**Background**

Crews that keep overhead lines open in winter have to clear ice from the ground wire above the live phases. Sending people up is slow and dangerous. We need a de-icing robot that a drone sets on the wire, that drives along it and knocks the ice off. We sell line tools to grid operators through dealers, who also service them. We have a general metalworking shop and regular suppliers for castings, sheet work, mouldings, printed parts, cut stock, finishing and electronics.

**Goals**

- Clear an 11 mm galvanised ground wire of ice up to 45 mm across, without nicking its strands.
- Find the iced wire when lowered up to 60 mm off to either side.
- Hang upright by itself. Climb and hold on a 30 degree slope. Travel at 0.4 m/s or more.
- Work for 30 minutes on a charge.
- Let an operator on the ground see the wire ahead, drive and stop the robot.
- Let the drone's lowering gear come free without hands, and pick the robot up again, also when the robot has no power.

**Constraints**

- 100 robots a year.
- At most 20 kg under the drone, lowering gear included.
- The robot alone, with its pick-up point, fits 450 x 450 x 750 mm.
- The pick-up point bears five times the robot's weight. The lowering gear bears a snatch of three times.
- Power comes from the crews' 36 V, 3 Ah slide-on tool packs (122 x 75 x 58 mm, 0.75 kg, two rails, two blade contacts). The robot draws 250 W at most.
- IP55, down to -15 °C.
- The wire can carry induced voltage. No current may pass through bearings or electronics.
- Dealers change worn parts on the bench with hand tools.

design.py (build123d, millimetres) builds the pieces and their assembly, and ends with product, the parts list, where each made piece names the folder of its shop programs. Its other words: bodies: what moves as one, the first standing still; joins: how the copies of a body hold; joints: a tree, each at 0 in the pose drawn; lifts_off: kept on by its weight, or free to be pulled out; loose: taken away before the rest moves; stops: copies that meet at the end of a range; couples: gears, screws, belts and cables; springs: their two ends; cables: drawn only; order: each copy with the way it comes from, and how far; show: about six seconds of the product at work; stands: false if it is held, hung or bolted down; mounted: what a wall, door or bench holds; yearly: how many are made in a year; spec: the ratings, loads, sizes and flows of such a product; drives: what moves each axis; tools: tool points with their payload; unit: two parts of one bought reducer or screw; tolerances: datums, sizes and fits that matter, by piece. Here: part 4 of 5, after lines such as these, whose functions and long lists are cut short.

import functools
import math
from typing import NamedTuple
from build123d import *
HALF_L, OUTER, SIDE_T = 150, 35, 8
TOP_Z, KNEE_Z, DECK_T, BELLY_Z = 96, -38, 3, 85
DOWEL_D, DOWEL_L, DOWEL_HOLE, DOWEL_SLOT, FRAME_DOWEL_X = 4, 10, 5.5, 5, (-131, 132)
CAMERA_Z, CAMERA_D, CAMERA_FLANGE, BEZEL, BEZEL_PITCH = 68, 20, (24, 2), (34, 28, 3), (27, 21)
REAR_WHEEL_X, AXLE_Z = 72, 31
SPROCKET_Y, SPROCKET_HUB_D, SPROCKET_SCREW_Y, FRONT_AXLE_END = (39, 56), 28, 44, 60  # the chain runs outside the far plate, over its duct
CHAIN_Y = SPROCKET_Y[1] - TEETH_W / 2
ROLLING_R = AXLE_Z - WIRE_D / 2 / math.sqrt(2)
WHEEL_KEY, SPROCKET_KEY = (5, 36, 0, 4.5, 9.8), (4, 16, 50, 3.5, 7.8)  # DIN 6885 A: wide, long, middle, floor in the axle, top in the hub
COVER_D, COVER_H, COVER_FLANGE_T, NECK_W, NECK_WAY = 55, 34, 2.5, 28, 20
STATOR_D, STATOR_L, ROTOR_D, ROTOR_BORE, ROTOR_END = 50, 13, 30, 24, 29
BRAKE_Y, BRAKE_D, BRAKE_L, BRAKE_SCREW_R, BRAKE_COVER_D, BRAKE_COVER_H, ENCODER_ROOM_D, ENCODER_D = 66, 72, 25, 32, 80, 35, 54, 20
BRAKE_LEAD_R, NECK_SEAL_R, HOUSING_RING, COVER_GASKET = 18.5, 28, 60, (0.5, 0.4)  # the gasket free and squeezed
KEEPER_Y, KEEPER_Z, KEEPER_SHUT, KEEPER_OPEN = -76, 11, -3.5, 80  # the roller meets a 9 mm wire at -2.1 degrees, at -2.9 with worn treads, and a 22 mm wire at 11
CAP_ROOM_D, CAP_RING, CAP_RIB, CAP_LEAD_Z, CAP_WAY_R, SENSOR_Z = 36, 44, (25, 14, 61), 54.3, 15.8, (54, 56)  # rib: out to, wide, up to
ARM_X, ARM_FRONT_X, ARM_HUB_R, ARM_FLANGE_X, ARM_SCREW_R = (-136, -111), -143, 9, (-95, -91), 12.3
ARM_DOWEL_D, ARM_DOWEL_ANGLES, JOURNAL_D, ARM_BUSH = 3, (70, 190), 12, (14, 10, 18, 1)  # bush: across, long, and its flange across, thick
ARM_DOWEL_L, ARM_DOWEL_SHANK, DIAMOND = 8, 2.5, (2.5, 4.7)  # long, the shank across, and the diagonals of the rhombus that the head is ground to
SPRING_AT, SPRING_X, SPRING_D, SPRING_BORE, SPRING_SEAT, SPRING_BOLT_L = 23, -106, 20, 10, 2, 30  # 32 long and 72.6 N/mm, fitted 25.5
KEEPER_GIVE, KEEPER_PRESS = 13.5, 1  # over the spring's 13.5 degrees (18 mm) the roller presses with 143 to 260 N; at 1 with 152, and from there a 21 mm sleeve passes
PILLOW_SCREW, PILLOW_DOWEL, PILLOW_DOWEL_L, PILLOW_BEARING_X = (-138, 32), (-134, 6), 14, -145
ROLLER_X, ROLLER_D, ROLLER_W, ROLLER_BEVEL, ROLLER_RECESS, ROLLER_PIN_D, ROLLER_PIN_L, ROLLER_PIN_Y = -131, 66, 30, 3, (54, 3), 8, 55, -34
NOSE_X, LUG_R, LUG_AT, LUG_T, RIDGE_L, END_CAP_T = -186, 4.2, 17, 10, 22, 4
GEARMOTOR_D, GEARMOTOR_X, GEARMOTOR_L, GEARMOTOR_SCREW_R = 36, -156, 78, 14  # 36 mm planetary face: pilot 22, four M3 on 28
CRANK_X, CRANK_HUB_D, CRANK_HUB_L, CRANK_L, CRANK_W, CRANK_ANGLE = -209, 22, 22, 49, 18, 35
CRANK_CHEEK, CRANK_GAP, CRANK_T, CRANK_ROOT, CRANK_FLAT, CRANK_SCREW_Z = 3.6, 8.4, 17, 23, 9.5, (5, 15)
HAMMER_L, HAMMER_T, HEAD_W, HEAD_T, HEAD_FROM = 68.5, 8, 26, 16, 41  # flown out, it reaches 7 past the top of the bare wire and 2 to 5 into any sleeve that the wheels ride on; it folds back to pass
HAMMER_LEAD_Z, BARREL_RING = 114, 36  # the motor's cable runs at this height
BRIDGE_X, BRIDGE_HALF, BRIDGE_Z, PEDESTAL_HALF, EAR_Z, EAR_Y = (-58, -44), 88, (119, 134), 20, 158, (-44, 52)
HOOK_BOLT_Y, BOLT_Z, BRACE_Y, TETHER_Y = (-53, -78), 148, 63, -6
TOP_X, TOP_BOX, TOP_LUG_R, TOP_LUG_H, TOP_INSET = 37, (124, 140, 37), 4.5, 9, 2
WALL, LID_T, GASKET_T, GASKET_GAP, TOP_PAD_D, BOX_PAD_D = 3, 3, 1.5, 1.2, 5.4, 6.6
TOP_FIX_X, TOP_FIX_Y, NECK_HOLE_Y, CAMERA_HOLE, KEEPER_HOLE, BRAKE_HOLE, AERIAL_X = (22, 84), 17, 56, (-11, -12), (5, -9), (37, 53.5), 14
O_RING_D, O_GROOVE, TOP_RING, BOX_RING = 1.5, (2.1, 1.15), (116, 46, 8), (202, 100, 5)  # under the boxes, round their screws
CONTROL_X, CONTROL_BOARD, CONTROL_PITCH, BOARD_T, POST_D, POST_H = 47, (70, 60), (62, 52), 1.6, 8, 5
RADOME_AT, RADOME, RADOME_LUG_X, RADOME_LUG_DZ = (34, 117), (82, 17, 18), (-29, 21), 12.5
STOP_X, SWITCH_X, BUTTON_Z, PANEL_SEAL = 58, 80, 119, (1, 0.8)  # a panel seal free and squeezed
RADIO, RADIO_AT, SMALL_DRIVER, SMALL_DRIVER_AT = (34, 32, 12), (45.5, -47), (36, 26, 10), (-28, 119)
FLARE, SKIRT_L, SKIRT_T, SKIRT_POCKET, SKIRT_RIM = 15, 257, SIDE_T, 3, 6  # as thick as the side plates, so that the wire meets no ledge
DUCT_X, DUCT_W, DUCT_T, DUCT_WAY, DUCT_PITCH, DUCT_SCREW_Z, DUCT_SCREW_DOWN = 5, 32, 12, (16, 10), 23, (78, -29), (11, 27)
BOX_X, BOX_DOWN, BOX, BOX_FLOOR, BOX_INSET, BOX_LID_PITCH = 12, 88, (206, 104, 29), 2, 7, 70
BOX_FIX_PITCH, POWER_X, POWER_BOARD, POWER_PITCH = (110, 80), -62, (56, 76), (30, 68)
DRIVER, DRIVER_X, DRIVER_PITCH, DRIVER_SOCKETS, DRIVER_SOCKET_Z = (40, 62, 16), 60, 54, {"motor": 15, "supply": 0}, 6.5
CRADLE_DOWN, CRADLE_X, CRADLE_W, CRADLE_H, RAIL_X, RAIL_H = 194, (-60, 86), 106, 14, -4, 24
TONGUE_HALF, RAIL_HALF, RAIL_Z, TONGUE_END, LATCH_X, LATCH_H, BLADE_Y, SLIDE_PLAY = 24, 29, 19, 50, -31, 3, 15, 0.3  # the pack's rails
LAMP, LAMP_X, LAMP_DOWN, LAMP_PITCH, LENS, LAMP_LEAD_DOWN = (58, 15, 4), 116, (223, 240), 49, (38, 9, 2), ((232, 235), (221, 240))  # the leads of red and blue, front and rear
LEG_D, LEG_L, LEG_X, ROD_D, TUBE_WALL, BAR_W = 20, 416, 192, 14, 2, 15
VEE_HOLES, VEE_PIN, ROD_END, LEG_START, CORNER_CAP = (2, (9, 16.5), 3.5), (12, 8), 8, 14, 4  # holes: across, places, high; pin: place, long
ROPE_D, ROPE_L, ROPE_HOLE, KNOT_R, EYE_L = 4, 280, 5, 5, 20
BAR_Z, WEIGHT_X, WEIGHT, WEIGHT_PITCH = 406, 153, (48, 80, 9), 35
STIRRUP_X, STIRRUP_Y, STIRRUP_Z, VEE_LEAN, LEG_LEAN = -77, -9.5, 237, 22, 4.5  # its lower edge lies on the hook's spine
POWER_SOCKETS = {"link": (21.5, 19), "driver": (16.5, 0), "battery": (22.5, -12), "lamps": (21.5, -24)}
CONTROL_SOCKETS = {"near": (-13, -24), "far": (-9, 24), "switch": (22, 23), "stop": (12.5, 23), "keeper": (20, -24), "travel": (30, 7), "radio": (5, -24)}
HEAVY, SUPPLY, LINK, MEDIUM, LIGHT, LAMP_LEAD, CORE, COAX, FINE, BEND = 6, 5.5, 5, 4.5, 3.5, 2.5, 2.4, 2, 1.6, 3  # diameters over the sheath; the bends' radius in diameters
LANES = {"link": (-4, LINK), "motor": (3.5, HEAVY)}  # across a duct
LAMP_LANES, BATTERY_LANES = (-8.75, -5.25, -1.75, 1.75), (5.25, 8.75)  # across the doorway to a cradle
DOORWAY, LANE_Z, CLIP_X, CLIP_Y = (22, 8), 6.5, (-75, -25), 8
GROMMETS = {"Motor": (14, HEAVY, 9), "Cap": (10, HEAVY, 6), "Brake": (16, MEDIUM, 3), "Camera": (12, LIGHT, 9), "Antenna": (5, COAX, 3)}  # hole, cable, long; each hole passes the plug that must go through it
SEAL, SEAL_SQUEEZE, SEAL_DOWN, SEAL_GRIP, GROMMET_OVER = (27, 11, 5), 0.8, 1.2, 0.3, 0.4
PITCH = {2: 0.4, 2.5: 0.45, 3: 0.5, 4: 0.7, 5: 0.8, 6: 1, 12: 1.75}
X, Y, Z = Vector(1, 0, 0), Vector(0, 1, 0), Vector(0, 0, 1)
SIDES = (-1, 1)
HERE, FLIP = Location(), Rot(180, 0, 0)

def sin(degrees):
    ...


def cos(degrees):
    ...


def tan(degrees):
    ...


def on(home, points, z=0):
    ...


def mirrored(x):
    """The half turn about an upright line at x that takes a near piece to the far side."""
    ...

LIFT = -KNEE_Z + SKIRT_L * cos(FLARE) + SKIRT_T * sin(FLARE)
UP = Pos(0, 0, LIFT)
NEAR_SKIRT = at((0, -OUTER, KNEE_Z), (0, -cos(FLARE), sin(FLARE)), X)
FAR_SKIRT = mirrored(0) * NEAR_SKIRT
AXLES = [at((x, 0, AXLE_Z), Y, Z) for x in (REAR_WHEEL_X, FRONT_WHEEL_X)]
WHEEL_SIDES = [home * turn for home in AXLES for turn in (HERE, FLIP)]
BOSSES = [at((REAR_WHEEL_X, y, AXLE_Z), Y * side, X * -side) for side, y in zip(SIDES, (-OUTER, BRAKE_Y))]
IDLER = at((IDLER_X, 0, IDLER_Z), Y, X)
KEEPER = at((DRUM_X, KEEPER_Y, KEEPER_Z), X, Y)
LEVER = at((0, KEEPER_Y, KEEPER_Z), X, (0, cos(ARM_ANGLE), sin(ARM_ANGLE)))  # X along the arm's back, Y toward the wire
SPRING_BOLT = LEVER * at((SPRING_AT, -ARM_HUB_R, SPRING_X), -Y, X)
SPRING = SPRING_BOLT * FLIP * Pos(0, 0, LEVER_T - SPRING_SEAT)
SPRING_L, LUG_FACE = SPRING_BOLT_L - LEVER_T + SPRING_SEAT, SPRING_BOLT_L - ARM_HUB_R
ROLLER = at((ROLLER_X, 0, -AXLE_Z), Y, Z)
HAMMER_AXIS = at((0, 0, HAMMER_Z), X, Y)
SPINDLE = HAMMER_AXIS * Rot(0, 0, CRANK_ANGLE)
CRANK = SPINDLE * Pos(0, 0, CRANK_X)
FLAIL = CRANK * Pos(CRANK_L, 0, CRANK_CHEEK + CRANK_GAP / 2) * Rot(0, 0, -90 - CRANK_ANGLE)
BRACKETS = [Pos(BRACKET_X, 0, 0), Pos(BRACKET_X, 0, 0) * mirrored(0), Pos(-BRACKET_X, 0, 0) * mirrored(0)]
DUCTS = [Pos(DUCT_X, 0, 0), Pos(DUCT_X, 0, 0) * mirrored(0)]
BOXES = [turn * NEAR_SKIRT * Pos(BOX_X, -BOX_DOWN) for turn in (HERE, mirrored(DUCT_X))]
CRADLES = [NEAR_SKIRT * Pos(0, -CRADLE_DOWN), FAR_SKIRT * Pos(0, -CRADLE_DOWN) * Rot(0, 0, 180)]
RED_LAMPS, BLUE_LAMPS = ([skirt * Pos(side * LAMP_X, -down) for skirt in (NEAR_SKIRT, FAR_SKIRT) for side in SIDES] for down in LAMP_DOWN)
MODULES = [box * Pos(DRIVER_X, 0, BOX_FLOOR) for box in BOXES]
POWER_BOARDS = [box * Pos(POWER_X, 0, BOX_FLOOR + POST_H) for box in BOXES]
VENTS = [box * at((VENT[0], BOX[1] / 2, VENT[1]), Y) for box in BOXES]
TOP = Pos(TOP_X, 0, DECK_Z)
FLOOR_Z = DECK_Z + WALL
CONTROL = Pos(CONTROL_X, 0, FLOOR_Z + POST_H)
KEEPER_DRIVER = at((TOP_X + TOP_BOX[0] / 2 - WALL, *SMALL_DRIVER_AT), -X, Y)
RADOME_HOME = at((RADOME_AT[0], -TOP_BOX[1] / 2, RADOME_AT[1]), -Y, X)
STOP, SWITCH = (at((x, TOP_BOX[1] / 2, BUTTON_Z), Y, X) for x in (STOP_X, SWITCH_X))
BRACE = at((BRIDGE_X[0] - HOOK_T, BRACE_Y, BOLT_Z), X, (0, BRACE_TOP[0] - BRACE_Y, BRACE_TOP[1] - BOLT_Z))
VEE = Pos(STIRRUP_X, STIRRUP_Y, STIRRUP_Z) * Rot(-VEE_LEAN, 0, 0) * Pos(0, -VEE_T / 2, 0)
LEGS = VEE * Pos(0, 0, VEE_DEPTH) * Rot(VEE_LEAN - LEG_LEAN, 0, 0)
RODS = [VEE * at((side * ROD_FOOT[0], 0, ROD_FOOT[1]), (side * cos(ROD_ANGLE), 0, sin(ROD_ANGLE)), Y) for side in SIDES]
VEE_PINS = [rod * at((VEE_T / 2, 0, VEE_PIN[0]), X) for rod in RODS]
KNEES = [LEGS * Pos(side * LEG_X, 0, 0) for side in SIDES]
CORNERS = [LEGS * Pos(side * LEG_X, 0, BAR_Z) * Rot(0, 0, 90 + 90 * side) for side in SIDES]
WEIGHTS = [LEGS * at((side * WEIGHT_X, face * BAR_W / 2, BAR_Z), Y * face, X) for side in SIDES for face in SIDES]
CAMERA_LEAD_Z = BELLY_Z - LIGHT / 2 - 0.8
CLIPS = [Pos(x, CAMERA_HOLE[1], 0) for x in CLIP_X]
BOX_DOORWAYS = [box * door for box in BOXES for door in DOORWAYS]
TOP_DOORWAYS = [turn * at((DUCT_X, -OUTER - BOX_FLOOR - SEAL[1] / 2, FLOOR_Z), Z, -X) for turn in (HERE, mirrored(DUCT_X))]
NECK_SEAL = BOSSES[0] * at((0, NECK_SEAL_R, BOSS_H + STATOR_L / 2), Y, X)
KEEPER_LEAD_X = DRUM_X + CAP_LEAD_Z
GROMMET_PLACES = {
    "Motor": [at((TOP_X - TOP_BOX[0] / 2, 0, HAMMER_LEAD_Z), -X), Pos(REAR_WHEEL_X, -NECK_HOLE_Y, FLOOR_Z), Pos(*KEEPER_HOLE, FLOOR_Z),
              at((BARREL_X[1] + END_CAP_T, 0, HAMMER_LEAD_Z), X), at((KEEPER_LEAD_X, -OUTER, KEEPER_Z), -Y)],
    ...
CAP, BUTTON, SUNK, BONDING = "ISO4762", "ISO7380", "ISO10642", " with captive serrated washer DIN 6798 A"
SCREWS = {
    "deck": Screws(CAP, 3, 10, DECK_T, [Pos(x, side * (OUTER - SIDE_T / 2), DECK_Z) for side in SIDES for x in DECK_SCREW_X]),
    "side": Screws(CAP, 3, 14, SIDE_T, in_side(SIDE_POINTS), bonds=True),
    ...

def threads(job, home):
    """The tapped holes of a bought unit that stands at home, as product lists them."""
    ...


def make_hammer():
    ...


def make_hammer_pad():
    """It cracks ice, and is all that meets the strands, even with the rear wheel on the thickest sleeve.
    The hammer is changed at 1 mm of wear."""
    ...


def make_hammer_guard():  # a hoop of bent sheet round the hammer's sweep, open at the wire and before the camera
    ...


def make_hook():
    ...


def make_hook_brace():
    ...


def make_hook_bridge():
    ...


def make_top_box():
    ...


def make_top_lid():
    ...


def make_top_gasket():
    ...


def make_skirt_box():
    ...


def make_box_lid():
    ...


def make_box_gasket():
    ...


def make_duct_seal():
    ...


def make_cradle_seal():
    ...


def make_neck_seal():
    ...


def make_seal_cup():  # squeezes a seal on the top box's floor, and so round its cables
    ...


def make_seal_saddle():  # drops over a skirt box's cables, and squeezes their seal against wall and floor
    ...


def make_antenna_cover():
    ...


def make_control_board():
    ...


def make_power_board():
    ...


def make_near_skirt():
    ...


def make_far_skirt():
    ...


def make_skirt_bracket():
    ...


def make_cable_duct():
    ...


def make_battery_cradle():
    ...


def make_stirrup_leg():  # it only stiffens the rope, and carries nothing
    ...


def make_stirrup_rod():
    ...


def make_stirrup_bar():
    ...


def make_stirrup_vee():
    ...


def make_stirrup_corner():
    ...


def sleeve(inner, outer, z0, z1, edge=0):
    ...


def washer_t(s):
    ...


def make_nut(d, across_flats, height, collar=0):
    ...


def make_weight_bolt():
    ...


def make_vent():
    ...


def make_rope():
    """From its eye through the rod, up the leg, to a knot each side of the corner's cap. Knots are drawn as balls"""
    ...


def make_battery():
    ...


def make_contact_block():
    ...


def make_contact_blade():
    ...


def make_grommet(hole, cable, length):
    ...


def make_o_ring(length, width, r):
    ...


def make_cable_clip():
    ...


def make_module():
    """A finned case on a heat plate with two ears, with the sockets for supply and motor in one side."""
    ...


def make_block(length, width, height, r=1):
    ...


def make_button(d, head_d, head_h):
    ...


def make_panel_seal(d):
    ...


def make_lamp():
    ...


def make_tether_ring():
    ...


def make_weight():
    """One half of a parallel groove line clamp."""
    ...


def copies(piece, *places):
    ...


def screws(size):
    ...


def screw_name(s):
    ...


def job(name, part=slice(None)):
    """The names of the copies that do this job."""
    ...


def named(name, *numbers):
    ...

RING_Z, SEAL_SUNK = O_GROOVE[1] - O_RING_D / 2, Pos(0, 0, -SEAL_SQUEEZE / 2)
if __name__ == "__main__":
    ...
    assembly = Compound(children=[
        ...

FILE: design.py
        *copies(make_nut(5, 8, 2.5), CRANK * Pos(CRANK_L, 0, CRANK_T)),  # Hammer pin nut
        *copies(sleeve(6.02, 8, -HAMMER_T / 2, HAMMER_T / 2, 0.2), FLAIL),  # Hammer bush
        *copies(make_hammer(), FLAIL),  # Hammer
        *copies(make_hammer_pad(), FLAIL),  # Hammer pad
        *copies(make_hammer_guard(), HERE),  # Hammer guard
        *copies(make_hook_bridge(), HERE),  # Hook bridge
        *copies(make_hook(), HERE),  # Hook
        *copies(make_hook_brace(), BRACE),  # Hook brace
        *copies(make_nut(6, 10, 5.2, 1.8), *(place * Pos(0, 0, -SCREWS[name].grip) * FLIP for name in ("hook", "brace") for place in SCREWS[name].places)),  # Hook nut
        *copies(make_tether_ring(), Pos(sum(BRIDGE_X) / 2, TETHER_Y, BRIDGE_Z[1])),  # Tether ring
        *copies(make_top_box(), TOP),  # Top box
        *copies(make_o_ring(*TOP_RING), TOP),  # Top O-ring
        *copies(make_top_gasket(), TOP * Pos(0, 0, TOP_BOX[2] + (GASKET_GAP - GASKET_T) / 2)),  # Top gasket
        *copies(make_top_lid(), TOP * Pos(0, 0, TOP_BOX[2] + GASKET_GAP)),  # Top lid
        *copies(make_control_board(), CONTROL),  # Control board
        *copies(make_block(*RADIO), Pos(*RADIO_AT, FLOOR_Z)),  # Radio
        *copies(make_block(*SMALL_DRIVER), KEEPER_DRIVER),  # Keeper driver
        *copies(make_block(60, 9, 1), RADOME_HOME * Pos(0, 0, RADOME[2] - 3)),  # Antenna
        *copies(make_antenna_cover(), RADOME_HOME),  # Antenna cover
        *copies(make_button(16, 26, 20), STOP * Pos(0, 0, PANEL_SEAL[1])),  # Stop button
        *copies(make_panel_seal(16), STOP),  # Stop button seal
        *copies(make_nut(16, 19, 3), STOP * Pos(0, 0, -WALL) * FLIP),  # Stop button nut
        *copies(make_button(12, 11, 8), SWITCH * Pos(0, 0, PANEL_SEAL[1])),  # Main switch
        *copies(make_panel_seal(12), SWITCH),  # Main switch seal
        *copies(make_nut(12, 14, 3), SWITCH * Pos(0, 0, -WALL) * FLIP),  # Main switch nut
        *copies(make_near_skirt(), NEAR_SKIRT),  # Near skirt
        *copies(make_far_skirt(), FAR_SKIRT),  # Far skirt
        *copies(make_skirt_bracket(), *BRACKETS),  # Skirt bracket
        *copies(make_cable_duct(), *DUCTS),  # Cable duct
        *copies(make_skirt_box(), *BOXES),  # Skirt box
        *copies(make_o_ring(*BOX_RING), *BOXES),  # Box O-ring
        *copies(make_box_gasket(), *(box * Pos(0, 0, BOX[2] + (GASKET_GAP - GASKET_T) / 2) for box in BOXES)),  # Box gasket
        *copies(make_box_lid(), *(box * Pos(0, 0, BOX[2] + GASKET_GAP) for box in BOXES)),  # Box lid
        *copies(make_power_board(), *POWER_BOARDS),  # Power board
        *copies(make_module(), *MODULES),  # Motor driver
        *copies(make_vent(), *VENTS),  # Box vent
        *copies(make_battery_cradle(), *CRADLES),  # Battery cradle
        *copies(make_contact_block(), *CRADLES),  # Contact block
        *copies(make_contact_blade(), *(cradle * Pos(0, side * BLADE_Y, 0) for cradle in CRADLES for side in SIDES)),  # Contact blade
        *copies(make_duct_seal(), *(door * SEAL_SUNK for door in BOX_DOORWAYS[1::2]), *(door * SEAL_SUNK * Pos(0, 0, SEAL[2]) * Rot(0, 180, 0) for door in TOP_DOORWAYS)),  # Duct seal
        *copies(make_cradle_seal(), *(door * SEAL_SUNK for door in BOX_DOORWAYS[::2])),  # Cradle seal
        *copies(make_seal_saddle(), *BOX_DOORWAYS),  # Seal saddle
        *copies(make_seal_cup(), *TOP_DOORWAYS),  # Seal cup
        *copies(make_neck_seal(), NECK_SEAL),  # Neck seal
        *copies(make_grommet(*GROMMETS["Motor"]), *GROMMET_PLACES["Motor"]),  # Motor grommet
        *copies(make_grommet(*GROMMETS["Cap"]), *GROMMET_PLACES["Cap"]),  # Cap grommet
        *copies(make_grommet(*GROMMETS["Brake"]), *GROMMET_PLACES["Brake"]),  # Brake grommet
        *copies(make_grommet(*GROMMETS["Camera"]), *GROMMET_PLACES["Camera"]),  # Camera grommet
        *copies(make_grommet(*GROMMETS["Antenna"]), *GROMMET_PLACES["Antenna"]),  # Antenna grommet
        *copies(make_cable_clip(), *CLIPS),  # Cable clip
        *copies(make_battery(), *CRADLES),  # Battery
        *copies(make_lamp(), *RED_LAMPS),  # Red lamp
        *copies(make_lamp(), *BLUE_LAMPS),  # Blue lamp
        *copies(make_block(*LENS, 3), *(lamp * Pos(0, 0, LAMP[2]) for lamp in RED_LAMPS)),  # Red lamp lens
        *copies(make_block(*LENS, 3), *(lamp * Pos(0, 0, LAMP[2]) for lamp in BLUE_LAMPS)),  # Blue lamp lens
        *copies(make_block(23, 35, 1, 5), BOSSES[0] * Pos(-2, 4, COVER_H)),  # Reflector
        *copies(make_stirrup_vee(), VEE),  # Stirrup vee
        *copies(make_stirrup_rod(), *RODS),  # Stirrup rod
        *copies(sleeve(0, 3, 0, VEE_PIN[1], 0.3), *(pin * FLIP for pin in VEE_PINS)),  # Vee pin
        *copies(make_rope(), *KNEES),  # Stirrup rope
        *copies(make_stirrup_leg(), *KNEES),  # Stirrup leg
        *copies(make_stirrup_corner(), *CORNERS),  # Stirrup corner
        *copies(make_stirrup_bar(), LEGS * Pos(0, 0, BAR_Z)),  # Stirrup bar
        *copies(make_weight(), *WEIGHTS),  # Stirrup weight
        *copies(make_weight_bolt(), *(p for half in WEIGHTS[::2] for p in on(half, [(0, side * WEIGHT_PITCH / 2) for side in SIDES], WEIGHT[2]))),  # Weight bolt
        *copies(make_nut(12, 18, 10.8), *(p for half in WEIGHTS[1::2] for p in on(half, [(0, side * WEIGHT_PITCH / 2) for side in SIDES], WEIGHT[2]))),  # Weight nut
        *screws("ISO10642 M3x14"),  # Countersunk screw M3x14
        *screws("ISO10642 M4x14"),  # Countersunk screw M4x14
        *screws("ISO4762 M2.5x6"),  # Cap screw M2.5x6
        *screws("ISO4762 M2.5x8"),  # Cap screw M2.5x8
        *screws("ISO4762 M3x6"),  # Cap screw M3x6
        *screws("ISO4762 M3x10"),  # Cap screw M3x10
        *screws("ISO4762 M3x14"),  # Cap screw M3x14
        *screws("ISO4762 M3x16"),  # Cap screw M3x16
        *screws("ISO4762 M3x18"),  # Cap screw M3x18
        *screws("ISO4762 M3x35"),  # Cap screw M3x35
        *screws("ISO4762 M4x10"),  # Cap screw M4x10
        *screws("ISO4762 M4x12"),  # Cap screw M4x12
        *screws("ISO4762 M4x16"),  # Cap screw M4x16
        *screws("ISO4762 M4x25"),  # Cap screw M4x25
        *screws("ISO4762 M4x40"),  # Cap screw M4x40
        *screws("ISO4762 M5x14"),  # Cap screw M5x14
        *screws("ISO4762 M5x16"),  # Cap screw M5x16
        *screws("ISO4762 M6x20"),  # Cap screw M6x20
        *screws("ISO4762 M6x25"),  # Cap screw M6x25
        *screws("ISO7380 M2.5x6"),  # Button screw M2.5x6
        *screws("ISO7380 M4x10"),  # Button screw M4x10
        *screws("ISO4762 M3x14" + BONDING),  # Cap bonding screw M3x14
        *screws("ISO4762 M5x10" + BONDING),  # Cap bonding screw M5x10
        *screws("ISO4762 M5x12" + BONDING),  # Cap bonding screw M5x12
        *screws("ISO7380 M4x10" + BONDING),  # Button bonding screw M4x10
    ])


# The product

ALUMINIUM, STRONG_ALUMINIUM, SHEET, STAINLESS = "aluminium 6061-T6", "aluminium 7075-T6", "aluminium 5052-H32", "stainless steel 303"
BLUE = "#0873cf anodised"


def made(material, finish, *names):
    return {name: {"folder": name.lower().replace(" ", "_"), "material": material, "finish": finish} for name in names}


def bought(what, material, finish, **more):
    """One unit, with the grams of each of its parts."""
    return {name.replace("_", " "): {"bought": what, "material": material, "finish": finish, **(g if isinstance(g, dict) else {"grams": g} if g else {})} for name, g in more.items()}


def male(d, pitch, z0, z1, male=True):
    return [{"male": male, "d": d, "pitch": pitch, "from": [0, 0, z0], "to": [0, 0, z1]}]


PIECES = {
    **made(ALUMINIUM, BLUE, "Near side plate", "Far side plate", "Deck", "Front plate", "Rear plate", "Gear housing", "Motor cover", "Keeper drum", "Drum cap", "Keeper pillow block", "Hammer barrel",
           "Hammer nose", "Barrel cap", "Top box", "Near skirt", "Far skirt", "Skirt bracket", "Cable duct", "Skirt box", "Chain case", "Axle cap", "Brake cover"),
    **made(STRONG_ALUMINIUM, "#45484c anodised", "Wheel cone"),
    **made(STRONG_ALUMINIUM, BLUE, "Keeper hub", "Keeper arm", "Roller fork", "Hook bridge", "Hook", "Hook brace"),
    **made(SHEET, BLUE, "Top lid", "Box lid", "Roller cover", "Hammer guard"),
    **made(ALUMINIUM, "aluminium", "Camera bezel", "Wheel hub"),
    **made(STRONG_ALUMINIUM, "aluminium", "Keeper roller"),
    **made(STAINLESS, "stainless steel", "Rear axle", "Front axle", "Travel rotor shaft", "Keeper rotor shaft", "Roller sleeve", "Hammer spindle", "Idler stud", "Sensor rod"),
    **made("alloy steel 42CrMo4", "blackened steel", "Hammer crank", "Hammer"),
    **made("TPU", "#2b2a29 plastic", "Hammer pad"),
    **made("wear steel 450 HB", "#8d7b6c paint", "Ice plough"),
    **made("rubber NR", "black rubber", "Wheel tread"),
    **made("silicone", "#0b4f9e rubber", "Top gasket", "Box gasket", "Brake gasket", "Cover gasket", "Duct seal", "Cradle seal", "Neck seal"),
    **made("PA12", "#1d2ab5 plastic", "Battery cradle"),
    **made("PA12", "#f3f3d6 plastic", "Antenna cover"),
    **made("PA12", "black plastic", "Stirrup corner", "Seal saddle", "Seal cup"),
    **made("PVC", "white plastic", "Stirrup leg"),
    **made(ALUMINIUM, "white paint", "Stirrup vee"),
    **made(STRONG_ALUMINIUM, "white paint", "Stirrup rod"),
    **made(ALUMINIUM, "black paint", "Stirrup bar"),
    **made("FR4", "green plastic", "Control board", "Power board"),
    **bought("GJ-70 galvanised ground wire, 11 mm", "steel", "zinc steel", Ground_wire=690),  # the line is no part of the robot, which only rides on it
    **bought("flat planetary reducer 25:1, 54 mm, 5 N m", "steel", "steel", Travel_reducer_case={"grams": 180, "threads": threads("reducer", BOSSES[0])}, Travel_reducer_carrier=16, Travel_reducer_sun=6),
    **bought("frameless brushless motor 50 mm, 36 V 120 W, 0.25 N m, 4500 rpm, with Hall sensors", "steel", "copper", Travel_stator=85, Travel_rotor=20),
    **bought("power-off brake 72 mm, 5 N m, 36 V 10 W", "steel", "blackened steel", Travel_brake_case=560, Travel_brake_hub=40),
    **bought("magnetic encoder 20 mm, 14 bit, 3.3 V", "plastic", "black plastic", Travel_encoder=3),
    **bought("flat strain wave reducer 100:1, 64 mm, 16 N m, peak 36 N m, hollow, with crossed roller bearing", "steel", "steel", Keeper_reducer_case={"grams": 300, "threads": threads("drum face", KEEPER) + threads("drum cap", KEEPER)},
             Keeper_reducer_output={"grams": 80, "threads": threads("arm", KEEPER)}, Keeper_wave_generator=12),
    **bought("frameless brushless motor 38 mm, 36 V 20 W, 0.16 N m, with Hall sensors", "steel", "copper", Keeper_stator=42, Keeper_rotor=10),
    **bought("power-on brake 26 mm, 0.25 N m, 36 V 3 W", "steel", "blackened steel", Keeper_brake_case=24, Keeper_brake_hub=6),
    **bought("magnetic encoder 13 mm, 14 bit, 3.3 V", "plastic", "black plastic", Keeper_encoder=None),
    **bought("brushless planetary gear motor 36 mm, 14:1, 36 V 80 W, 600 rpm, with Hall sensors", "steel", "steel", Hammer_motor={"grams": 380, "threads": threads("gearmotor", HAMMER_AXIS)}, Hammer_motor_shaft=10),
    **bought("lip seal 32 x 42 x 4", "rubber NBR", "black rubber", Keeper_seal=None),
    **bought("lip seal 12 x 19 x 3", "rubber NBR", "black rubber", Shaft_seal=None),
    **bought("parallel key DIN 6885 A 5 x 5 x 36", "stainless steel", "stainless steel", Axle_key=None),
    **bought("parallel key DIN 6885 A 4 x 4 x 16", "stainless steel", "stainless steel", Sprocket_key=None),
    **bought("sprocket 05B-1, 16 teeth, keyed bore 12, zinc plated", "steel", "zinc steel",
             Sprocket={"threads": [{"male": False, "d": 4, "pitch": 0.7, "from": [SPROCKET_KEY[4], 0, SPROCKET_SCREW_Y], "to": [SPROCKET_HUB_D / 2, 0, SPROCKET_SCREW_Y]}]}),
    **bought("roller chain ISO 606 05B-1, 58 links with connecting link, nickel plated, breaks at 4.4 kN", "steel", "nickel", Chain=85),
    **bought("polyurethane-tyred sealed ball bearing 17 x 36 x 10", "steel", "steel", Idler_bearing_inner=7, Idler_bearing_outer=15),
    **bought("shoulder screw ISO 7379 6 x 12, M5", "stainless steel", "stainless steel", Hammer_pin={"threads": male(5, 0.8, -12, -21.5)}),
    **bought("wave spring washer 17 x 20.8 x 0.25, free height 1.8, 40 N at 1.0", "stainless spring steel 301", "stainless steel", Spindle_wave_washer={"flexible": True}),
    **bought("sintered bronze bush 6 x 8 x 8", "bronze", "bronze", Hammer_bush=None),
    **bought("shoulder screw ISO 7379 6 x 30, M5, zinc flake coated", "steel", "blackened steel", Spring_bolt={"threads": male(5, 0.8, -SPRING_BOLT_L, -SPRING_BOLT_L - 9.5)}),
    **bought("die spring ISO 10243, medium, 20 x 32, 72.6 N/mm, powder coated", "spring steel", "#1c3f8f paint", Keeper_spring=25),
    **bought("flanged polymer plain bush 12 x 14 x 10", "plastic", "black plastic", Arm_bush=None),
    **bought(f"diamond locating pin {ARM_DOWEL_D} x {ARM_DOWEL_L}, hardened, with a press-fit shank of {ARM_DOWEL_SHANK}", "stainless steel", "stainless steel", Arm_dowel=None),
    **bought("pull dowel ISO 8735 8 x 55, M5", "stainless steel", "stainless steel", Roller_pin={"threads": male(5, 0.8, ROLLER_PIN_L, ROLLER_PIN_L - 8, False)}),
    **bought("earthing brush 30 mm, phosphor bronze bristles", "phosphor bronze", "bronze", Earthing_brush=12),
    **bought("membrane pressure vent M6, IP67", "stainless steel", "stainless steel", Box_vent={"threads": male(6, 1, 0, -6)}),
    **bought("braided polyester rope 4 mm, 3 kN", "polyester cord", "#e9dfb8 plastic", Stirrup_rope=7),
    **bought("swivel tether ring M5", "stainless steel", "stainless steel", Tether_ring={"threads": male(5, 0.8, 0, -8)}),
    **bought("sealed camera 20 mm, 5 V 1 W, with heated window", "aluminium", "#9a9c98 plastic", Camera=16),
    **bought("video and data radio 2.4 GHz, 36 V 4 W, with a 5 V camera socket", "aluminium", "aluminium", Radio=25),
    **bought("strip antenna 2.4 GHz, self-adhesive", "plastic", "black plastic", Antenna=None),
    **bought("brushless servo driver 48 V 10 A, CAN", "aluminium", "black paint", Motor_driver=70),
    **bought("brushless servo driver 48 V 2 A, CAN, with encoder input and brake output", "aluminium", "black paint", Keeper_driver=18),
    **bought("emergency stop button 16 mm, 1 NC, 48 V 3 A, IP65", "plastic", "red plastic", Stop_button={"grams": 14, "threads": male(16, 1, 0, -10)}),
    **bought("panel seal 16 x 20 x 1", "rubber EPDM", "black rubber", Stop_button_seal=None),
    **bought("panel nut M16x1", "brass", "nickel", Stop_button_nut={"threads": male(16, 1, 0, 3, False)}),
    **bought("latching push switch 12 mm, 48 V 2 A, IP67", "stainless steel", "stainless steel", Main_switch={"grams": 10, "threads": male(12, 0.75, 0, -10)}),
    **bought("panel seal 12 x 16 x 1", "rubber EPDM", "black rubber", Main_switch_seal=None),
    **bought("panel nut M12x0.75", "brass", "nickel", Main_switch_nut={"threads": male(12, 0.75, 0, 3, False)}),
    **bought("slide-on lithium tool battery 36 V 3 Ah, ten cells, with protection and thermistor", "plastic", "#232425 plastic", Battery=750),
    **bought("two-blade contact block for the slide-on battery, 30 A", "plastic", "black plastic", Contact_block=8),
    **bought("two-blade contact block for the slide-on battery, 30 A", "brass", "nickel", Contact_blade=None),
    **{f"{kind} grommet": {"bought": f"split cable grommet, hole {hole}, cable {d}, {length} long", "material": "rubber EPDM", "finish": "black rubber"} for kind, (hole, d, length) in GROMMETS.items()},
    **{f"{name} O-ring": {"bought": f"EPDM O-ring, {inside} inside, cord {O_RING_D}", "material": "rubber EPDM", "finish": "black rubber"}
       for name, inside in (("Top", 97), ("Box", 187), ("Housing", HOUSING_RING), ("Cap", CAP_RING), ("Barrel", BARREL_RING))},
    **bought("nylon P-clip 3.5 mm", "PA6", "black plastic", Cable_clip=None),
    **bought("red LED marker lamp 36 V 0.5 W", "plastic", "#e8344a plastic", Red_lamp=None),
    **bought("red LED marker lamp 36 V 0.5 W", "plastic", "#ffe6c4 plastic", Red_lamp_lens=None),
    **bought("blue LED marker lamp 36 V 0.5 W", "plastic", "#1f56e0 plastic", Blue_lamp=None),
    **bought("blue LED marker lamp 36 V 0.5 W", "plastic", "white plastic", Blue_lamp_lens=None),
    **bought("self-adhesive reflector 23 x 35", "acrylic", "#fff0ee plastic", Reflector=None),
    **bought("half of a parallel groove line clamp, galvanised", "steel", "zinc steel", Stirrup_weight=None),
    **{f"{name} bearing {part}": {"bought": f"BEARING {size}"} for name, size in (("Axle", 6802), ("Rotor", 688), ("Cap", 625), ("Keeper", 6800), ("Spindle", 6801)) for part in ("inner", "outer")},
    **{name: {"bought": what, "finish": "stainless steel"} for name, what in (
        ("Travel encoder magnet", "MAGNET 6x2"), ("Keeper encoder magnet", "MAGNET 3x1"), ("Pillow dowel", f"ISO2338 {DOWEL_D}x{PILLOW_DOWEL_L}"), ("Frame dowel", f"ISO2338 {DOWEL_D}x{DOWEL_L}"),
        ("Vee pin", f"ISO2338 3x{VEE_PIN[1]}"), ("Spindle set screw", "ISO4026 M5x5"), ("Sprocket set screw", "ISO4026 M4x4"), ("Hammer pin nut", "ISO4035 M5"), ("Hook nut", "ISO7040 M6"), ("Weight bolt", "ISO4017 M12x45"), ("Weight nut", "ISO4032 M12"), *((screw_name(s), s.size) for s in SCREWS.values() if not s.bonds))},
    **{screw_name(s): {"bought": f"socket screw {s.size}", "material": "stainless steel", "finish": "stainless steel", "threads": male(s.d, PITCH[s.d], 0, washer_t(s) - s.length)} for s in SCREWS.values() if s.bonds},
}
PIECES["Hammer crank"]["threads"] = [{"male": False, "d": 5, "pitch": 0.8, "from": [CRANK_L, 0, CRANK_CHEEK + CRANK_GAP], "to": [CRANK_L, 0, CRANK_T]}]


def way(place, local=Z):
    return [round(v, 5) for v in (place * Pos(local)).position - place.position]


def put(names, direction=None, travel=40, **more):
    return {"put": [names] if isinstance(names, str) else names, **({"from": [round(v, 5) for v in direction], "travel": travel} if direction else {}), **more}


def drive_in(name, part=slice(None)):
    """The screws of a job, each lot from its own side."""
    lots = {}
    for copy, place in zip(job(name, part), SCREWS[name].places[part]):
        lots.setdefault(tuple(way(place)), []).append(copy)
    return [put(lot, direction, SCREWS[name].length + 4) for direction, lot in lots.items()]


def group(name, *steps):
    return {"group": name, "steps": list(steps)}


def bearing(name, k=1):
    return [f"{name} bearing inner-{k}", f"{name} bearing outer-{k}"]


def halves(n):
    return slice(0, n // 2), slice(n // 2, n)


def wheel_set(k, axle_name):
    cone = lambda n: [put(f"Wheel cone-{n}", way(WHEEL_SIDES[n - 1]), 25), *drive_in("cone", slice(3 * n - 3, 3 * n))]
    return [group(f"wheel {k}", put(f"Wheel hub-{k}"), put(f"Wheel tread-{k}", Y), *cone(2 * k - 1), *cone(2 * k)),  # the tread is moulded on, not pushed on
            group(f"axle {k}", put(f"{axle_name}-1"), put(bearing("Axle", 2 * k), Y, 70), put([f"Axle key-{k}", f"Sprocket key-{k}"], Z, 10), put(f"@wheel {k}", -Y, 80))]


def skirt_set(i):
    """Box, board, driver, cradle and lamps on one skirt. The box takes the two cables that hang from the duct, and is shut when all is plugged."""
    k, out, part = i + 1, way(BOXES[i]), lambda name: halves(len(SCREWS[name].places))[i]
    lamps = [put([f"{colour} lamp-{n}", f"{colour} lamp lens-{n}"], out, 15) for colour in ("Red", "Blue") for n in (2 * k - 1, 2 * k)]
    return [group(f"box {k}", put(f"Skirt box-{k}"), put(f"Box vent-{k}", way(VENTS[i]), 10), put(f"Box O-ring-{k}", way(BOXES[i], -Z), 5)),
            put(f"@box {k}", out), *drive_in("box", part("box")), put(f"Motor driver-{k}", out), *drive_in("module", part("module")), put(f"Power board-{k}", out), *drive_in("power board", part("power board")),
            *lamps, *drive_in("lamp", slice(4 * i, 4 * k)), *drive_in("lamp", slice(8 + 4 * i, 8 + 4 * k)),
            put(f"Battery cradle-{k}", out), *drive_in("cradle", part("cradle")), put([f"Contact block-{k}", *named("Contact blade", 2 * k - 1, 2 * k)], out, 20),
            put([f"Duct seal-{k}", f"Cradle seal-{k}"], out), put(named("Seal saddle", 2 * k - 1, 2 * k), out), *drive_in("seal saddle", part("seal saddle")),
            put(f"Box gasket-{k}", out, 10), put(f"Box lid-{k}", out, 10), *drive_in("box lid", part("box lid"))]


ORDER = [
    *wheel_set(1, "Rear axle"),
    *wheel_set(2, "Front axle"),
    group("hammer drive", put(["Hammer spindle-1"]), put(bearing("Spindle", 2), X, 15), put(["Hammer motor-1", "Hammer motor shaft-1"], X, 30), put("Spindle set screw-1", way(SPINDLE, X), 10),  # set with the rear bearing on the pilot
          put(bearing("Spindle", 1), -X, 45), put("Spindle wave washer-1", -X, 45), put("Hammer nose-1", -X, 75), *drive_in("gearmotor"), put("Shaft seal-1", -X, 35), put("Barrel O-ring-1", X, 75), put("Hammer barrel-1", X, 75), *drive_in("nose"),
          put("Barrel O-ring-2", X, 10), put("Barrel cap-1", X, 15), *drive_in("end cap"), put("Motor grommet-4", X, 12)),
    group("deck", put("Deck-1"), put("@hammer drive", Z, 20), *drive_in("barrel"), put("Hook bridge-1", Z, 50), *drive_in("bridge"), put("Tether ring-1", Z, 15), put(named("Cable clip", 1, 2), -Z, 10), *drive_in("clip")),
    group("front", put("Front plate-1"), put("Camera-1", -X, 30), put("Camera bezel-1", -X, 10), *drive_in("bezel")),
    group("reducer", put(["Travel reducer case-1", "Travel reducer carrier-1", "Travel reducer sun-1"]), put("Shaft seal-2", Y, 8)),
    group("near side", put("Near side plate-1"), put(named("Frame dowel", 1, 2), Y, 10), put([*named("Frame dowel", 5, 6), "Pillow dowel-1", "Motor grommet-5"], -Y, 20), put("@reducer", -Y, 15), *drive_in("reducer"),
          put(bearing("Axle", 1), Y, 10), put(bearing("Axle", 3), Y, 10)),
    group("far side", put("Far side plate-1"), put(named("Frame dowel", 3, 4), -Y, 10), put(named("Frame dowel", 7, 8), Y, 10)),
    # The frame is built open on the deck, each plate screwed as it comes, and the far plate shuts it.
    put("@deck"), put("@near side", -Y, 30), *drive_in("side", slice(0, 4)), *drive_in("deck", slice(0, 7)), put("Rear plate-1", X, 20), *drive_in("side", slice(6, 9)),
    put("@axle 1", Y, 90), put("@axle 2", Y, 90), put("@front", -X, 40), *drive_in("side", slice(4, 6)), put("@far side", Y, 80), *drive_in("side", slice(9, 18)), *drive_in("deck", slice(7, 14)),

    put(named("Axle cap", 1, 2), Y, 65), *drive_in("axle cap"), put(named("Sprocket", 1, 2), Y, 60), put(named("Sprocket set screw", 1, 2), Z, 10), put("Earthing brush-1", X, 10), *drive_in("brush"),
    group("gear housing", put("Gear housing-1"), put("Housing O-ring-1", Y, 5)), put("@gear housing", -Y, 25), *drive_in("boss"),
    group("travel rotor", put("Travel rotor shaft-1"), put("Travel rotor-1", -Y, 20), put(bearing("Rotor"), -Y, 10)), put("@travel rotor", -Y, 25), put("Cover gasket-1", -Y, 20),
    group("motor cover", put("Motor cover-1"), put("Travel stator-1", Y, 35), put("Neck seal-1", Y, 35), put("Reflector-1", -Y, 10)), put("@motor cover", -Y, 40), *drive_in("cover"),
    group("keeper rotor", put("Keeper rotor shaft-1"), put("Keeper rotor-1", X, 30)),
    group("keeper cap", put("Drum cap-1"), put("Keeper encoder-1", -X), put(bearing("Cap"), -X), put(["Keeper brake case-1", "Keeper brake hub-1"], -X), put("Keeper stator-1", -X, 20), put("@keeper rotor", -X),
          put("Cap grommet-1", Y, 10), put("Cap O-ring-1", -X, 15)),
    group("keeper hub", put("Keeper hub-1"), put(named("Arm dowel", 1, 2), X, 10), put("Sensor rod-1", X, 10), put("Keeper encoder magnet-1", X, 5)),
    group("pillow block", put("Keeper pillow block-1"), put(bearing("Keeper", 3), -X, 12)),
    group("keeper arm", put("Keeper arm-1"), put("Arm bush-1", -X, 15), put("Arm bush-2", X, 15)),
    group("roller", put("Keeper roller-1"), put(bearing("Keeper", 1), Y, 15), put(bearing("Keeper", 2), -Y, 15), put("Roller cover-1", Y, 10), put("Roller cover-2", -Y, 10), *drive_in("roller cover"),
          put("Roller sleeve-1", Y, 20), put("Roller sleeve-2", -Y, 20)),
    group("keeper", put("Keeper drum-1"), put(["Keeper reducer case-1", "Keeper reducer output-1", "Keeper wave generator-1"], X, 60), *drive_in("drum face"), put("Keeper seal-1", -X, 15), put("@keeper cap", X), *drive_in("drum cap"),
          put("@keeper hub", -X, 70), *drive_in("arm"), put("Keeper spring-1", way(SPRING), 20), put("@keeper arm", -X, 50),  # the arm goes on swung back, and the bolt draws the spring up
          put("Spring bolt-1", way(SPRING_BOLT)), put("Roller fork-1", Y, 15), *drive_in("fork"), put("@roller", Z, 50), put("Roller pin-1", Y, 65), *drive_in("roller pin"), put("Ice plough-1", -X, 25),
          *drive_in("plough"), put("@pillow block", -X, 12)),
    put("@keeper", path=[[0, -6.3, 0], [0, 0, -130]]), *drive_in("drum base"), *drive_in("pillow"),
    group("flail", put("Hammer-1"), put("Hammer pad-1", -X, 20), put("Hammer bush-1", -X, 20)),  # the pad is moulded on, not pushed on
    put("Hammer crank-1", -X, 30), *drive_in("crank"), put("Hammer guard-1", -X), *drive_in("guard"), put("@flail", Y, 40), put("Hammer pin-1", -X, 30), put("Hammer pin nut-1", X, 8),
    put("Skirt bracket-1", -Y, 20), put(named("Skirt bracket", 2, 3), Y, 20), *drive_in("bracket"),
    put("Near skirt-1", way(NEAR_SKIRT, -Y), 50), put("Far skirt-1", way(FAR_SKIRT, -Y), 50), *drive_in("skirt"), *drive_in("drum foot"),
    # Each drive comes with its plugged cable. The plugs pass the top box's open holes, the split grommets and seals close on the cables, and the ducts go over them.
    group("top box", put("Top box-1"), put("Top O-ring-1", -Z, 5)), put("@top box", Z, 20), *drive_in("top box"),
    put([*named("Duct seal", 3, 4), *named("Motor grommet", 2, 3)], Z), put("Camera grommet-1", Z), put("Motor grommet-1", -X, 12), put("Antenna grommet-1", -Y, 8), put(named("Seal cup", 1, 2), Z), *drive_in("seal cup"),
    put("Cable duct-1", -Y, 50), put("Cable duct-2", Y, 50), *drive_in("duct"), *drive_in("duct foot"),
    *skirt_set(0), *skirt_set(1),
    group("idler", put("Idler stud-1"), put(bearing("Idler"), Y, 15)), put("Chain-1", in_place="opened"), put("@idler", Y, 30), *drive_in("idler"),  # laid open round the sprockets, and closed by its connecting link
    group("chain case", put("Chain case-1"), put("Shaft seal-3", Y, 10)), put("@chain case", Y, 65), *drive_in("chain case"),
    put(["Travel brake case-1", "Travel brake hub-1"], Y, 35), put("Travel encoder magnet-1", Y, 10), put("Brake gasket-1", Y, 35),
    group("brake cover", put("Brake cover-1"), put("Travel encoder-1", -Y, 40), put("Brake grommet-2", Y, 8)), put("@brake cover", Y, 40), *drive_in("brake"), put("Brake grommet-1", Z),
    put(["Stop button seal-1", "Main switch seal-1"], Y, 5), put(["Stop button-1", "Main switch-1"], Y, 30), put(["Stop button nut-1", "Main switch nut-1"], -Y, 25), put(["Radio-1", "Keeper driver-1"], Z), put("Control board-1", Z),
    *drive_in("control board"), group("antenna", put("Antenna cover-1"), put("Antenna-1", Y, 20)), put("@antenna", -Y, 10), *drive_in("radome"), put("Top gasket-1", Z, 10), put("Top lid-1", Z, 10), *drive_in("top lid"),
    put("Hook-1", -X, 12), *drive_in("hook"), put("Hook brace-1", -X, 10), *drive_in("brace"), put(named("Hook nut", 1, 2, 3, 4), X, 13),
    put(named("Battery", 1, 2), -X, 110), put("Ground wire-1", -X, 600),  # in use the robot is lowered onto the wire with its keeper open
    group("stirrup top", put("Stirrup bar-1"), put("Stirrup corner-1", -X, 30), put("Stirrup corner-2", X, 30), put(named("Stirrup leg", 1, 2), way(LEGS, -Z), 50), put(named("Stirrup weight", 1, 3), way(LEGS, -Y), 20),
          put(named("Stirrup weight", 2, 4), way(LEGS, Y), 20), put(named("Weight bolt", 1, 2, 3, 4), way(LEGS, -Y), 60), put(named("Weight nut", 1, 2, 3, 4), way(LEGS, Y), 20)),
    group("stirrup", put("Stirrup vee-1"), *(put(f"Stirrup rod-{k}", way(rod)) for k, rod in enumerate(RODS, 1)), put(named("Vee pin", 1, 2), way(VEE, Y), 15),
          put("@stirrup top", way(LEGS), 20), put(named("Stirrup rope", 1, 2), in_place="tied")),
    put("@stirrup", -Y, 400),
]


def in_order(steps):
    return [name for step in steps for name in (in_order(step["steps"]) if "steps" in step else step["put"]) if name[0] != "@"]


def wheel_body(k):
    return [*(f"{name}-{k}" for name in ("Axle key", "Wheel hub", "Wheel tread", "Sprocket", "Sprocket key", "Sprocket set screw")), *named("Wheel cone", 2 * k - 1, 2 * k), *job("cone", halves(12)[k - 1]), *named("Axle bearing inner", 2 * k - 1, 2 * k)]


MOVING = {
    "rear wheel": ["Rear axle-1", *wheel_body(1), "Travel reducer carrier-1", "Travel brake hub-1", "Travel encoder magnet-1"],
    "front wheel": ["Front axle-1", *wheel_body(2)],
    "idler": ["Idler bearing outer-1"],
    "travel rotor": ["Travel rotor shaft-1", "Travel rotor-1", "Travel reducer sun-1", "Rotor bearing outer-1"],
    "keeper": ["Keeper hub-1", "Keeper reducer output-1", *named("Arm dowel", 1, 2), "Sensor rod-1", "Keeper encoder magnet-1", "Keeper spring-1", "Keeper bearing inner-3", *job("arm")],
    "arm": ["Keeper arm-1", *named("Arm bush", 1, 2), "Spring bolt-1", "Roller fork-1", "Roller pin-1", "Ice plough-1", *named("Roller sleeve", 1, 2), *named("Keeper bearing inner", 1, 2), *job("fork"), *job("roller pin"), *job("plough")],
    "keeper rotor": ["Keeper rotor shaft-1", "Keeper rotor-1", "Keeper wave generator-1", "Keeper brake hub-1", "Cap bearing inner-1"],
    "roller": ["Keeper roller-1", *named("Keeper bearing outer", 1, 2), *named("Roller cover", 1, 2), *job("roller cover")],
    "crank": ["Hammer spindle-1", "Hammer motor shaft-1", "Spindle set screw-1", *named("Spindle bearing inner", 1, 2), "Hammer crank-1", "Hammer pin-1", "Hammer pin nut-1", *job("crank")],
    "hammer": ["Hammer-1", "Hammer pad-1", "Hammer bush-1"],
    "stirrup": in_order([step for step in ORDER if step.get("group", "").startswith("stirrup")]),
}
FRAME = [name for name in in_order(ORDER) if name != "Ground wire-1" and not any(name in body for body in MOVING.values())]


def lifted(place):
    return list((UP * place).position)


def hinge(name, base, moves, place, axis, **more):
    return {"name": name, "type": "hinge", "on": base, "moves": moves, "at": lifted(place), "axis": list(axis), **more}


JOINS = [
    ["Axle bearing inner-2", "Rear axle-1", "press"], ["Axle bearing inner-4", "Front axle-1", "press"], ["Idler bearing inner-1", "Idler stud-1", "press"],
    *([f"Wheel tread-{k}", f"Wheel hub-{k}", "overmould"] for k in (1, 2)), ["Hammer pad-1", "Hammer-1", "overmould"],
    ["Rotor bearing outer-1", "Travel rotor shaft-1", "press"], ["Cap bearing outer-1", "Drum cap-1", "press"], ["Keeper bearing outer-3", "Keeper pillow block-1", "press"],
    *([f"{name}-{k}", f"{seat}-1", "press"] for name, seats in (
        ("Keeper bearing outer", ["Keeper roller"] * 2), ("Spindle bearing inner", ["Hammer spindle"] * 2), ("Arm dowel", ["Keeper hub"] * 2), ("Arm bush", ["Keeper arm"] * 2), ("Hammer bush", ["Hammer"]),
        ("Frame dowel", (["Near side plate"] * 2 + ["Far side plate"] * 2) * 2), ("Pillow dowel", ["Near side plate"]),
        ("Keeper seal", ["Keeper drum"]), ("Shaft seal", ["Hammer nose", "Travel reducer case", "Chain case"]), ("Motor grommet", ["Top box"] * 3 + ["Barrel cap", "Near side plate"]),
        ("Cap grommet", ["Drum cap"]), ("Brake grommet", ["Top box", "Brake cover"]), ("Camera grommet", ["Top box"]), ("Antenna grommet", ["Top box"])) for k, seat in enumerate(seats, 1)),
    *([f"{a}-1", f"{b}-1", "glue"] for a, b in (
        ("Travel rotor", "Travel rotor shaft"), ("Travel stator", "Motor cover"), ("Keeper rotor", "Keeper rotor shaft"), ("Keeper stator", "Drum cap"), ("Keeper brake case", "Drum cap"), ("Keeper encoder", "Drum cap"),
        ("Travel encoder", "Brake cover"), ("Travel encoder magnet", "Rear axle"), ("Sensor rod", "Keeper hub"), ("Keeper encoder magnet", "Sensor rod"), ("Radio", "Top box"), ("Keeper driver", "Top box"),
        ("Antenna", "Antenna cover"), ("Reflector", "Motor cover"), ("Neck seal", "Motor cover"))),
    *([f"Contact block-{k}", f"Battery cradle-{k}", "glue"] for k in (1, 2)),
    *([f"Battery-{k}", f"Battery cradle-{k}", "snap"] for k in (1, 2)),  # the pack's own sprung latch, which its button draws in
    *([a, b, "glue"] for k in (1, 2) for a, b in (
        (f"Stirrup rod-{k}", "Stirrup vee-1"), (f"Vee pin-{k}", f"Stirrup rod-{k}"), (f"Stirrup leg-{k}", f"Stirrup corner-{k}"), ("Stirrup bar-1", f"Stirrup corner-{k}"))),
    *([f"Stirrup rope-{k}", f"Stirrup rod-{k}", "tie"] for k in (1, 2)),
]

FLAIL_OUT = 90 + CRANK_ANGLE  # from hanging to flown out
FLAIL_FOLD = 180 - 2 * math.degrees(math.atan2(CRANK_W / 2, CRANK_L - CRANK_ROOT))  # until its shank meets the root of the fork
BLOW, BLOWS, BLOW_SECONDS, SHOW_ROLL = [(-12, 0), (24, 55), (124, 0)], 6, 0.5, 720  # the crank past its lowest point, and how far the flail trails: it meets the wire, folds over it and flies out again


def hammering():
    start = 270 - CRANK_ANGLE + BLOW[0][0]
    marks = [(270 - CRANK_ANGLE + 360 * k + past, lag) for k in range(BLOWS) for past, lag in BLOW]
    return [{"move": {"crank": start, "flail": FLAIL_OUT}, "seconds": 0.5},
            *({"move": {"crank": crank, "flail": FLAIL_OUT - lag, "rear wheel": round(SHOW_ROLL * (crank - start) / (marks[-1][0] - start), 1)}, "seconds": round(BLOW_SECONDS * (crank - before) / 360, 2), "steady": True}
              for (before, _), (crank, lag) in zip(marks, marks[1:]))]


def cable(d, *corners, finish="black rubber", body="frame"):
    """A cable along straight runs, bent round at each corner."""
    corners = [Vector(c) for c in corners]
    ways = [(b - a).normalized() for a, b in zip(corners, corners[1:])]
    path, r = [(corners[0], ways[0])], BEND * d
    for corner, a, b in zip(corners[1:], ways, ways[1:]):
        half = a.get_angle(b) / 2
        if half > 3:
            reach = r * sin(half) / cos(half)
            path += [(corner - a * reach, a), *[(corner + (b - a).normalized() * (r / cos(half) - r), (a + b).normalized())] * (half > 25), (corner + b * reach, b)]
        else:
            path.append((corner, (a + b).normalized()))
    path.append((corners[-1], ways[-1]))
    return {"d": d, "finish": finish, "through": [[body, [round(v, 2) for v in point + Z * LIFT], [round(v, 3) for v in heading]] for point, heading in path]}


def spots(home, *points):
    return [(home * Pos(point)).position for point in points]


SOCKET_X, SOCKET_Z, DRIVER_FACE = POWER_X + POWER_BOARD[0] / 2 - 3, BOX_FLOOR + POST_H + BOARD_T + 2.4, DRIVER_X - DRIVER[0] / 2 + 6
PLUG_Z, ARCH_Z, LOW_ARCH_Z, NECK_FOOT = CONTROL.position.Z + BOARD_T + 4, 131.5, 127, AXLE_Z + STATOR_D / 2
RADIO_TOP, KEEPER_DRIVER_X = FLOOR_Z + RADIO[2], KEEPER_DRIVER.position.X - SMALL_DRIVER[2]


def duct_run(i, lane, top):
    """From the driver's or the power board's socket, through the box's doorway and up the duct to that height."""
    across = DUCT_X + LANES[lane][0]
    x, y, z = (DRIVER_FACE, DRIVER_SOCKETS[lane], BOX_FLOOR + DRIVER_SOCKET_Z) if lane == "motor" else (SOCKET_X, POWER_SOCKETS[lane][1], SOCKET_Z + 1)
    knee = (across, -OUTER - LANE_Z, KNEE_Z + LANE_Z * tan(FLARE / 2))
    return [*spots(BOXES[i], (x, y, z), (across - BOX_X, y, LANE_Z)), *spots(mirrored(DUCT_X) if i else HERE, knee, (*knee[:2], top))]


def plugged(socket, z, aside=0):
    """Down from that height into a socket of the control board."""
    x, y, _ = spots(CONTROL, CONTROL_SOCKETS[socket])[0]
    return [(x + aside, y, z), (x + aside, y, PLUG_Z)]


def skirt_cables(i):
    box, door_x, door_y = BOXES[i], DUCT_X - BOX_X, -BOX[1] / 2
    for pole, across, colour in zip(SIDES, BATTERY_LANES, ("black", "red")):
        (x, y, z), lane, pin = (box.inverse() * CRADLES[i] * Pos(TONGUE_END + 8, pole * BLADE_Y, CRADLE_H - 4)).position, door_x + across, POWER_SOCKETS["battery"][1] + 2.54 * pole
        yield cable(CORE, *spots(box, (x, y, z), (x, y, 1.3), (lane, y, LANE_Z), (lane, pin, LANE_Z), (SOCKET_X, pin, SOCKET_Z + 1)), finish=f"{colour} rubber")
    y = DRIVER_SOCKETS["supply"]
    yield cable(SUPPLY, *spots(box, (SOCKET_X, y, SOCKET_Z + 1.3), (0, y, SOCKET_Z + 1.3), (20, y, BOX_FLOOR + DRIVER_SOCKET_Z), (DRIVER_FACE, y, BOX_FLOOR + DRIVER_SOCKET_Z)), finish="red rubber")
    lamps = [((box.inverse() * lamp).position, LAMP_LEAD_DOWN[lamp.position.X > 0][blue]) for blue, row in enumerate((RED_LAMPS, BLUE_LAMPS)) for lamp in row[2 * i : 2 * i + 2]]
    for k, ((x, y, _), down) in enumerate(sorted(lamps, key=lambda lamp: (lamp[0].X > 0, math.copysign(1, lamp[0].X) * lamp[0].Y))):
        lane, pin, inward, low = door_x + LAMP_LANES[k], POWER_SOCKETS["lamps"][1] + 2.6 * (k - 1.5), -math.copysign(1, x), 1.8
        wall = (max if x > 0 else min)((box.inverse() * CRADLES[i] * Pos(end, 0, 0)).position.X for end in CRADLE_X) - 2 * inward
        start = x + inward * LAMP[0] / 2
        slant = [(start, y, low), (wall, BOX_DOWN - down, low)] if abs(start - wall) > 10 else [(start, BOX_DOWN - down, low)]
        yield cable(LAMP_LEAD, *spots(box, *slant, (lane, BOX_DOWN - down, low), (lane, door_y - 20, low), (lane, door_y - 4, LANE_Z), (lane, pin, LANE_Z), (SOCKET_X, pin, SOCKET_Z)), finish="white rubber")
    yield cable(LINK, *duct_run(i, "link", ARCH_Z), *plugged(("near", "far")[i], ARCH_Z), finish="grey rubber")


# Rails: each 36 V battery (30 A) guards its own cells by its thermistor, and feeds its own power board through a 10 A fuse.
#   VLINK (2 A fuse) supplies that side's lamps and, through a diode, a 2 A fuse and the main switch, the control board (5 V 0.5 A, 3.3 V) and the radio (0.12 A).
#   RUN, behind the stop button and from either battery, feeds the keeper's driver (0.9 A) and the travel brake (0.3 A).
#   VDRIVE (10 A) lies behind two 80 V transistors in series and a precharge resistor. They conduct only with RUN and the controller's ENABLE: the stop button cuts
#   the drives by itself, and so do a flat battery, the radio's stop and the watchdog.
#   The travel brake closes without current. The keeper's brake holds only with current: 25 N m at the arm, against 20 at the spring's end. On a low reserve the controller opens the keeper.
#   A dead or stopped robot's keeper stays shut by the 5 N m that turn its gear backward, and the drone draws the wire out of it with about 100 N over the weight.
# Near box: driver 1 -> travel motor (7 A peak). Far box: driver 2 -> hammer motor (6 A peak). Top box: keeper driver -> keeper motor (1.5 A peak), its brake and encoder.
# Control board: CAN to the three drivers; ENABLE and the lamps through the links; travel brake and encoder (SSI), radio (UART), stop button, main switch.
# The camera plugs into the radio (5 V, video), whose antenna lies under its plastic cover.
# Earth: the control board's bare post, top box, deck, side plates, rear plate, the brush's bare seat, the wire. Bonding screws bridge each anodised joint of this path, and take in front plate, skirts and their boxes.
# Cores: battery 1.5 mm2; driver supply 2 x 0.75 and CAN; motors 3 x 0.75 and five Hall wires; keeper 3 x 0.34 and 11 x 0.08; links 8, brake 6, the rest 4 or 2 x 0.14; buttons 0.34.
CABLES = [
    *skirt_cables(0),
    *skirt_cables(1),
    cable(HEAVY, *duct_run(0, "motor", ARCH_Z), (REAR_WHEEL_X, -NECK_HOLE_Y, ARCH_Z), (REAR_WHEEL_X, -NECK_HOLE_Y, NECK_FOOT)),  # travel motor
    cable(HEAVY, *duct_run(1, "motor", 131), (DUCT_X - LANES["motor"][0], 0, HAMMER_LEAD_Z), (GEARMOTOR_X + GEARMOTOR_L, 0, HAMMER_LEAD_Z)),  # hammer motor
    cable(HEAVY, *spots(KEEPER, (CAP_WAY_R, 0, CAP_LEAD_Z)), (KEEPER_LEAD_X, -8, KEEPER_Z), (*KEEPER_HOLE, 62), (*KEEPER_HOLE, 122), (KEEPER_DRIVER_X, -14, 122)),  # keeper motor, brake and encoder
    cable(LIGHT, (KEEPER_DRIVER_X, SMALL_DRIVER_AT[0], LOW_ARCH_Z), *plugged("keeper", LOW_ARCH_Z), finish="red rubber"),  # keeper driver
    cable(MEDIUM, *spots(GROMMET_PLACES["Brake"][1], (0, 0, BRAKE_L - BRAKE_COVER_H), (0, 0, 15), (0, 31, 15)), (*BRAKE_HOLE, 80.5), (*BRAKE_HOLE, ARCH_Z), *plugged("travel", ARCH_Z)),  # travel brake and encoder
    cable(LIGHT, (22 - HALF_L, 0, CAMERA_Z), (-120, 0, CAMERA_Z), (-100, CAMERA_HOLE[1], CAMERA_LEAD_Z), (*CAMERA_HOLE, CAMERA_LEAD_Z), (*CAMERA_HOLE, 124.5), (36, -40, 124.5), (36, -40, RADIO_TOP), finish="grey rubber"),  # camera
    *(cable(FINE, *spots(place, (side * pin, 0, PANEL_SEAL[1] - 24)), *plugged(name, BUTTON_Z, side * pin), finish="red rubber") for name, place, pin in (("stop", STOP, 2), ("switch", SWITCH, 1)) for side in SIDES),
    cable(LIGHT, *((CONTROL_X + CONTROL_SOCKETS["radio"][0], RADIO_AT[1] + 1, z) for z in (RADIO_TOP, LOW_ARCH_Z)), *plugged("radio", LOW_ARCH_Z), finish="grey rubber"),  # radio
    cable(COAX, *spots(RADOME_HOME, (AERIAL_X, RADIO_TOP - RADOME_AT[1], -16), (AERIAL_X, 0, -8), (AERIAL_X, 0, RADOME[2] - 3))),  # antenna
    *(cable(ROPE_D, *spots(knee, (0, 0, LEG_L + 3 * CORNER_CAP), (0, 0, LEG_L + 24), (ROPE_L * sin(LEG_LEAN), 0, LEG_L + ROPE_L)), finish="#e9dfb8 plastic", body="stirrup") for knee in KNEES),  # the ropes run on to the drone
]

product = {
    "name": "Ground-wire de-icing robot",
    "yearly": 100,
    "pieces": PIECES,
    "bodies": {"line": ["Ground wire-1"], "frame": FRAME, **MOVING},
    "joins": JOINS,
    "joints": [
        {"name": "travel", "type": "slide", "on": "line", "moves": "frame", "at": lifted(HERE), "axis": list(-X), "range": [-250, 450], "lifts_off": True},
        hinge("rear wheel", "frame", "rear wheel", AXLES[0], -Y),
        hinge("front wheel", "frame", "front wheel", AXLES[1], -Y),
        hinge("idler", "frame", "idler", IDLER * Pos(0, 0, CHAIN_Y), -Y),
        hinge("travel rotor", "frame", "travel rotor", BOSSES[0], -Y),
        hinge("keeper", "frame", "keeper", KEEPER, -X, range=[KEEPER_SHUT, KEEPER_OPEN]),
        hinge("keeper rotor", "frame", "keeper rotor", KEEPER, -X),
        hinge("give", "keeper", "arm", LEVER * Pos(0, 0, sum(ARM_X) / 2), -X, range=[0, KEEPER_GIVE]),
        hinge("roller", "arm", "roller", ROLLER, Y),
        hinge("crank", "frame", "crank", HAMMER_AXIS * Pos(0, 0, NOSE_X), X),
        hinge("flail", "crank", "hammer", FLAIL, X, range=[FLAIL_OUT - FLAIL_FOLD, FLAIL_OUT + FLAIL_FOLD], holds_by="load"),  # it swings freely, hanging at rest and flying out at speed
        # The stirrup hangs on the drone's ropes and only touches the hook; this slide is its way out from under the tongue
        {"name": "stirrup", "type": "slide", "on": "frame", "moves": "stirrup", "at": lifted(VEE), "axis": list(-Y), "range": [0, 400], "loose": True},
    ],
    "stops": [{"joint": "give", "at": 0, "between": ["Spring bolt-1", "Keeper hub-1"]}, {"joint": "give", "at": KEEPER_GIVE, "between": ["Keeper arm-1", "Keeper hub-1"]}],
    "springs": [{"copy": "Keeper spring-1", "from": ["keeper", lifted(SPRING)], "to": ["arm", lifted(SPRING * Pos(0, 0, SPRING_L))]}],
    "couples": [
        {"follows": "travel rotor", "drive": "rear wheel", "ratio": 25, "between": ["Travel reducer sun-1", "Travel reducer carrier-1"], "unit": True},
        {"follows": "front wheel", "drive": "rear wheel", "ratio": 1, "between": ["Sprocket-2", "Sprocket-1"], "belt": "Chain-1"},
        {"follows": "idler", "drive": "rear wheel", "between": ["Idler bearing outer-1", "Sprocket-1"], "belt": "Chain-1", "crossed": True},
        {"follows": "travel", "drive": "rear wheel", "between": ["Ground wire-1", "Wheel tread-1"], "friction": True, "ratio": math.radians(ROLLING_R)},
        {"follows": "roller", "drive": "travel", "between": ["Keeper roller-1", "Ground wire-1"], "friction": True, "ratio": 1 / math.radians(ROLLING_R)},
        {"follows": "keeper rotor", "drive": "keeper", "ratio": -100, "between": ["Keeper wave generator-1", "Keeper reducer output-1"], "unit": True},
    ],
    "drives": [  # motor x ratio x efficiency: travel 0.25 x 25 x 0.8, keeper 0.16 x 100 x 0.75; the hammer's gear motor as sold
        {"joint": "rear wheel", "by": ["Travel stator-1", "Travel rotor-1"], "rated": 5, "peak": 10, "speed": 1080, "brake": True},
        {"joint": "keeper", "by": ["Keeper stator-1", "Keeper rotor-1"], "rated": 12, "peak": 25, "speed": 45, "brake": True},
        {"joint": "crank", "by": ["Hammer motor-1", "Hammer motor shaft-1"], "rated": 1.2, "peak": 3, "speed": 3600},
    ],
    "tools": [{"on": "Hammer pad-1", "at": lifted(FLAIL * Pos(HAMMER_L, 0, 0)), "payload_kg": 0}],
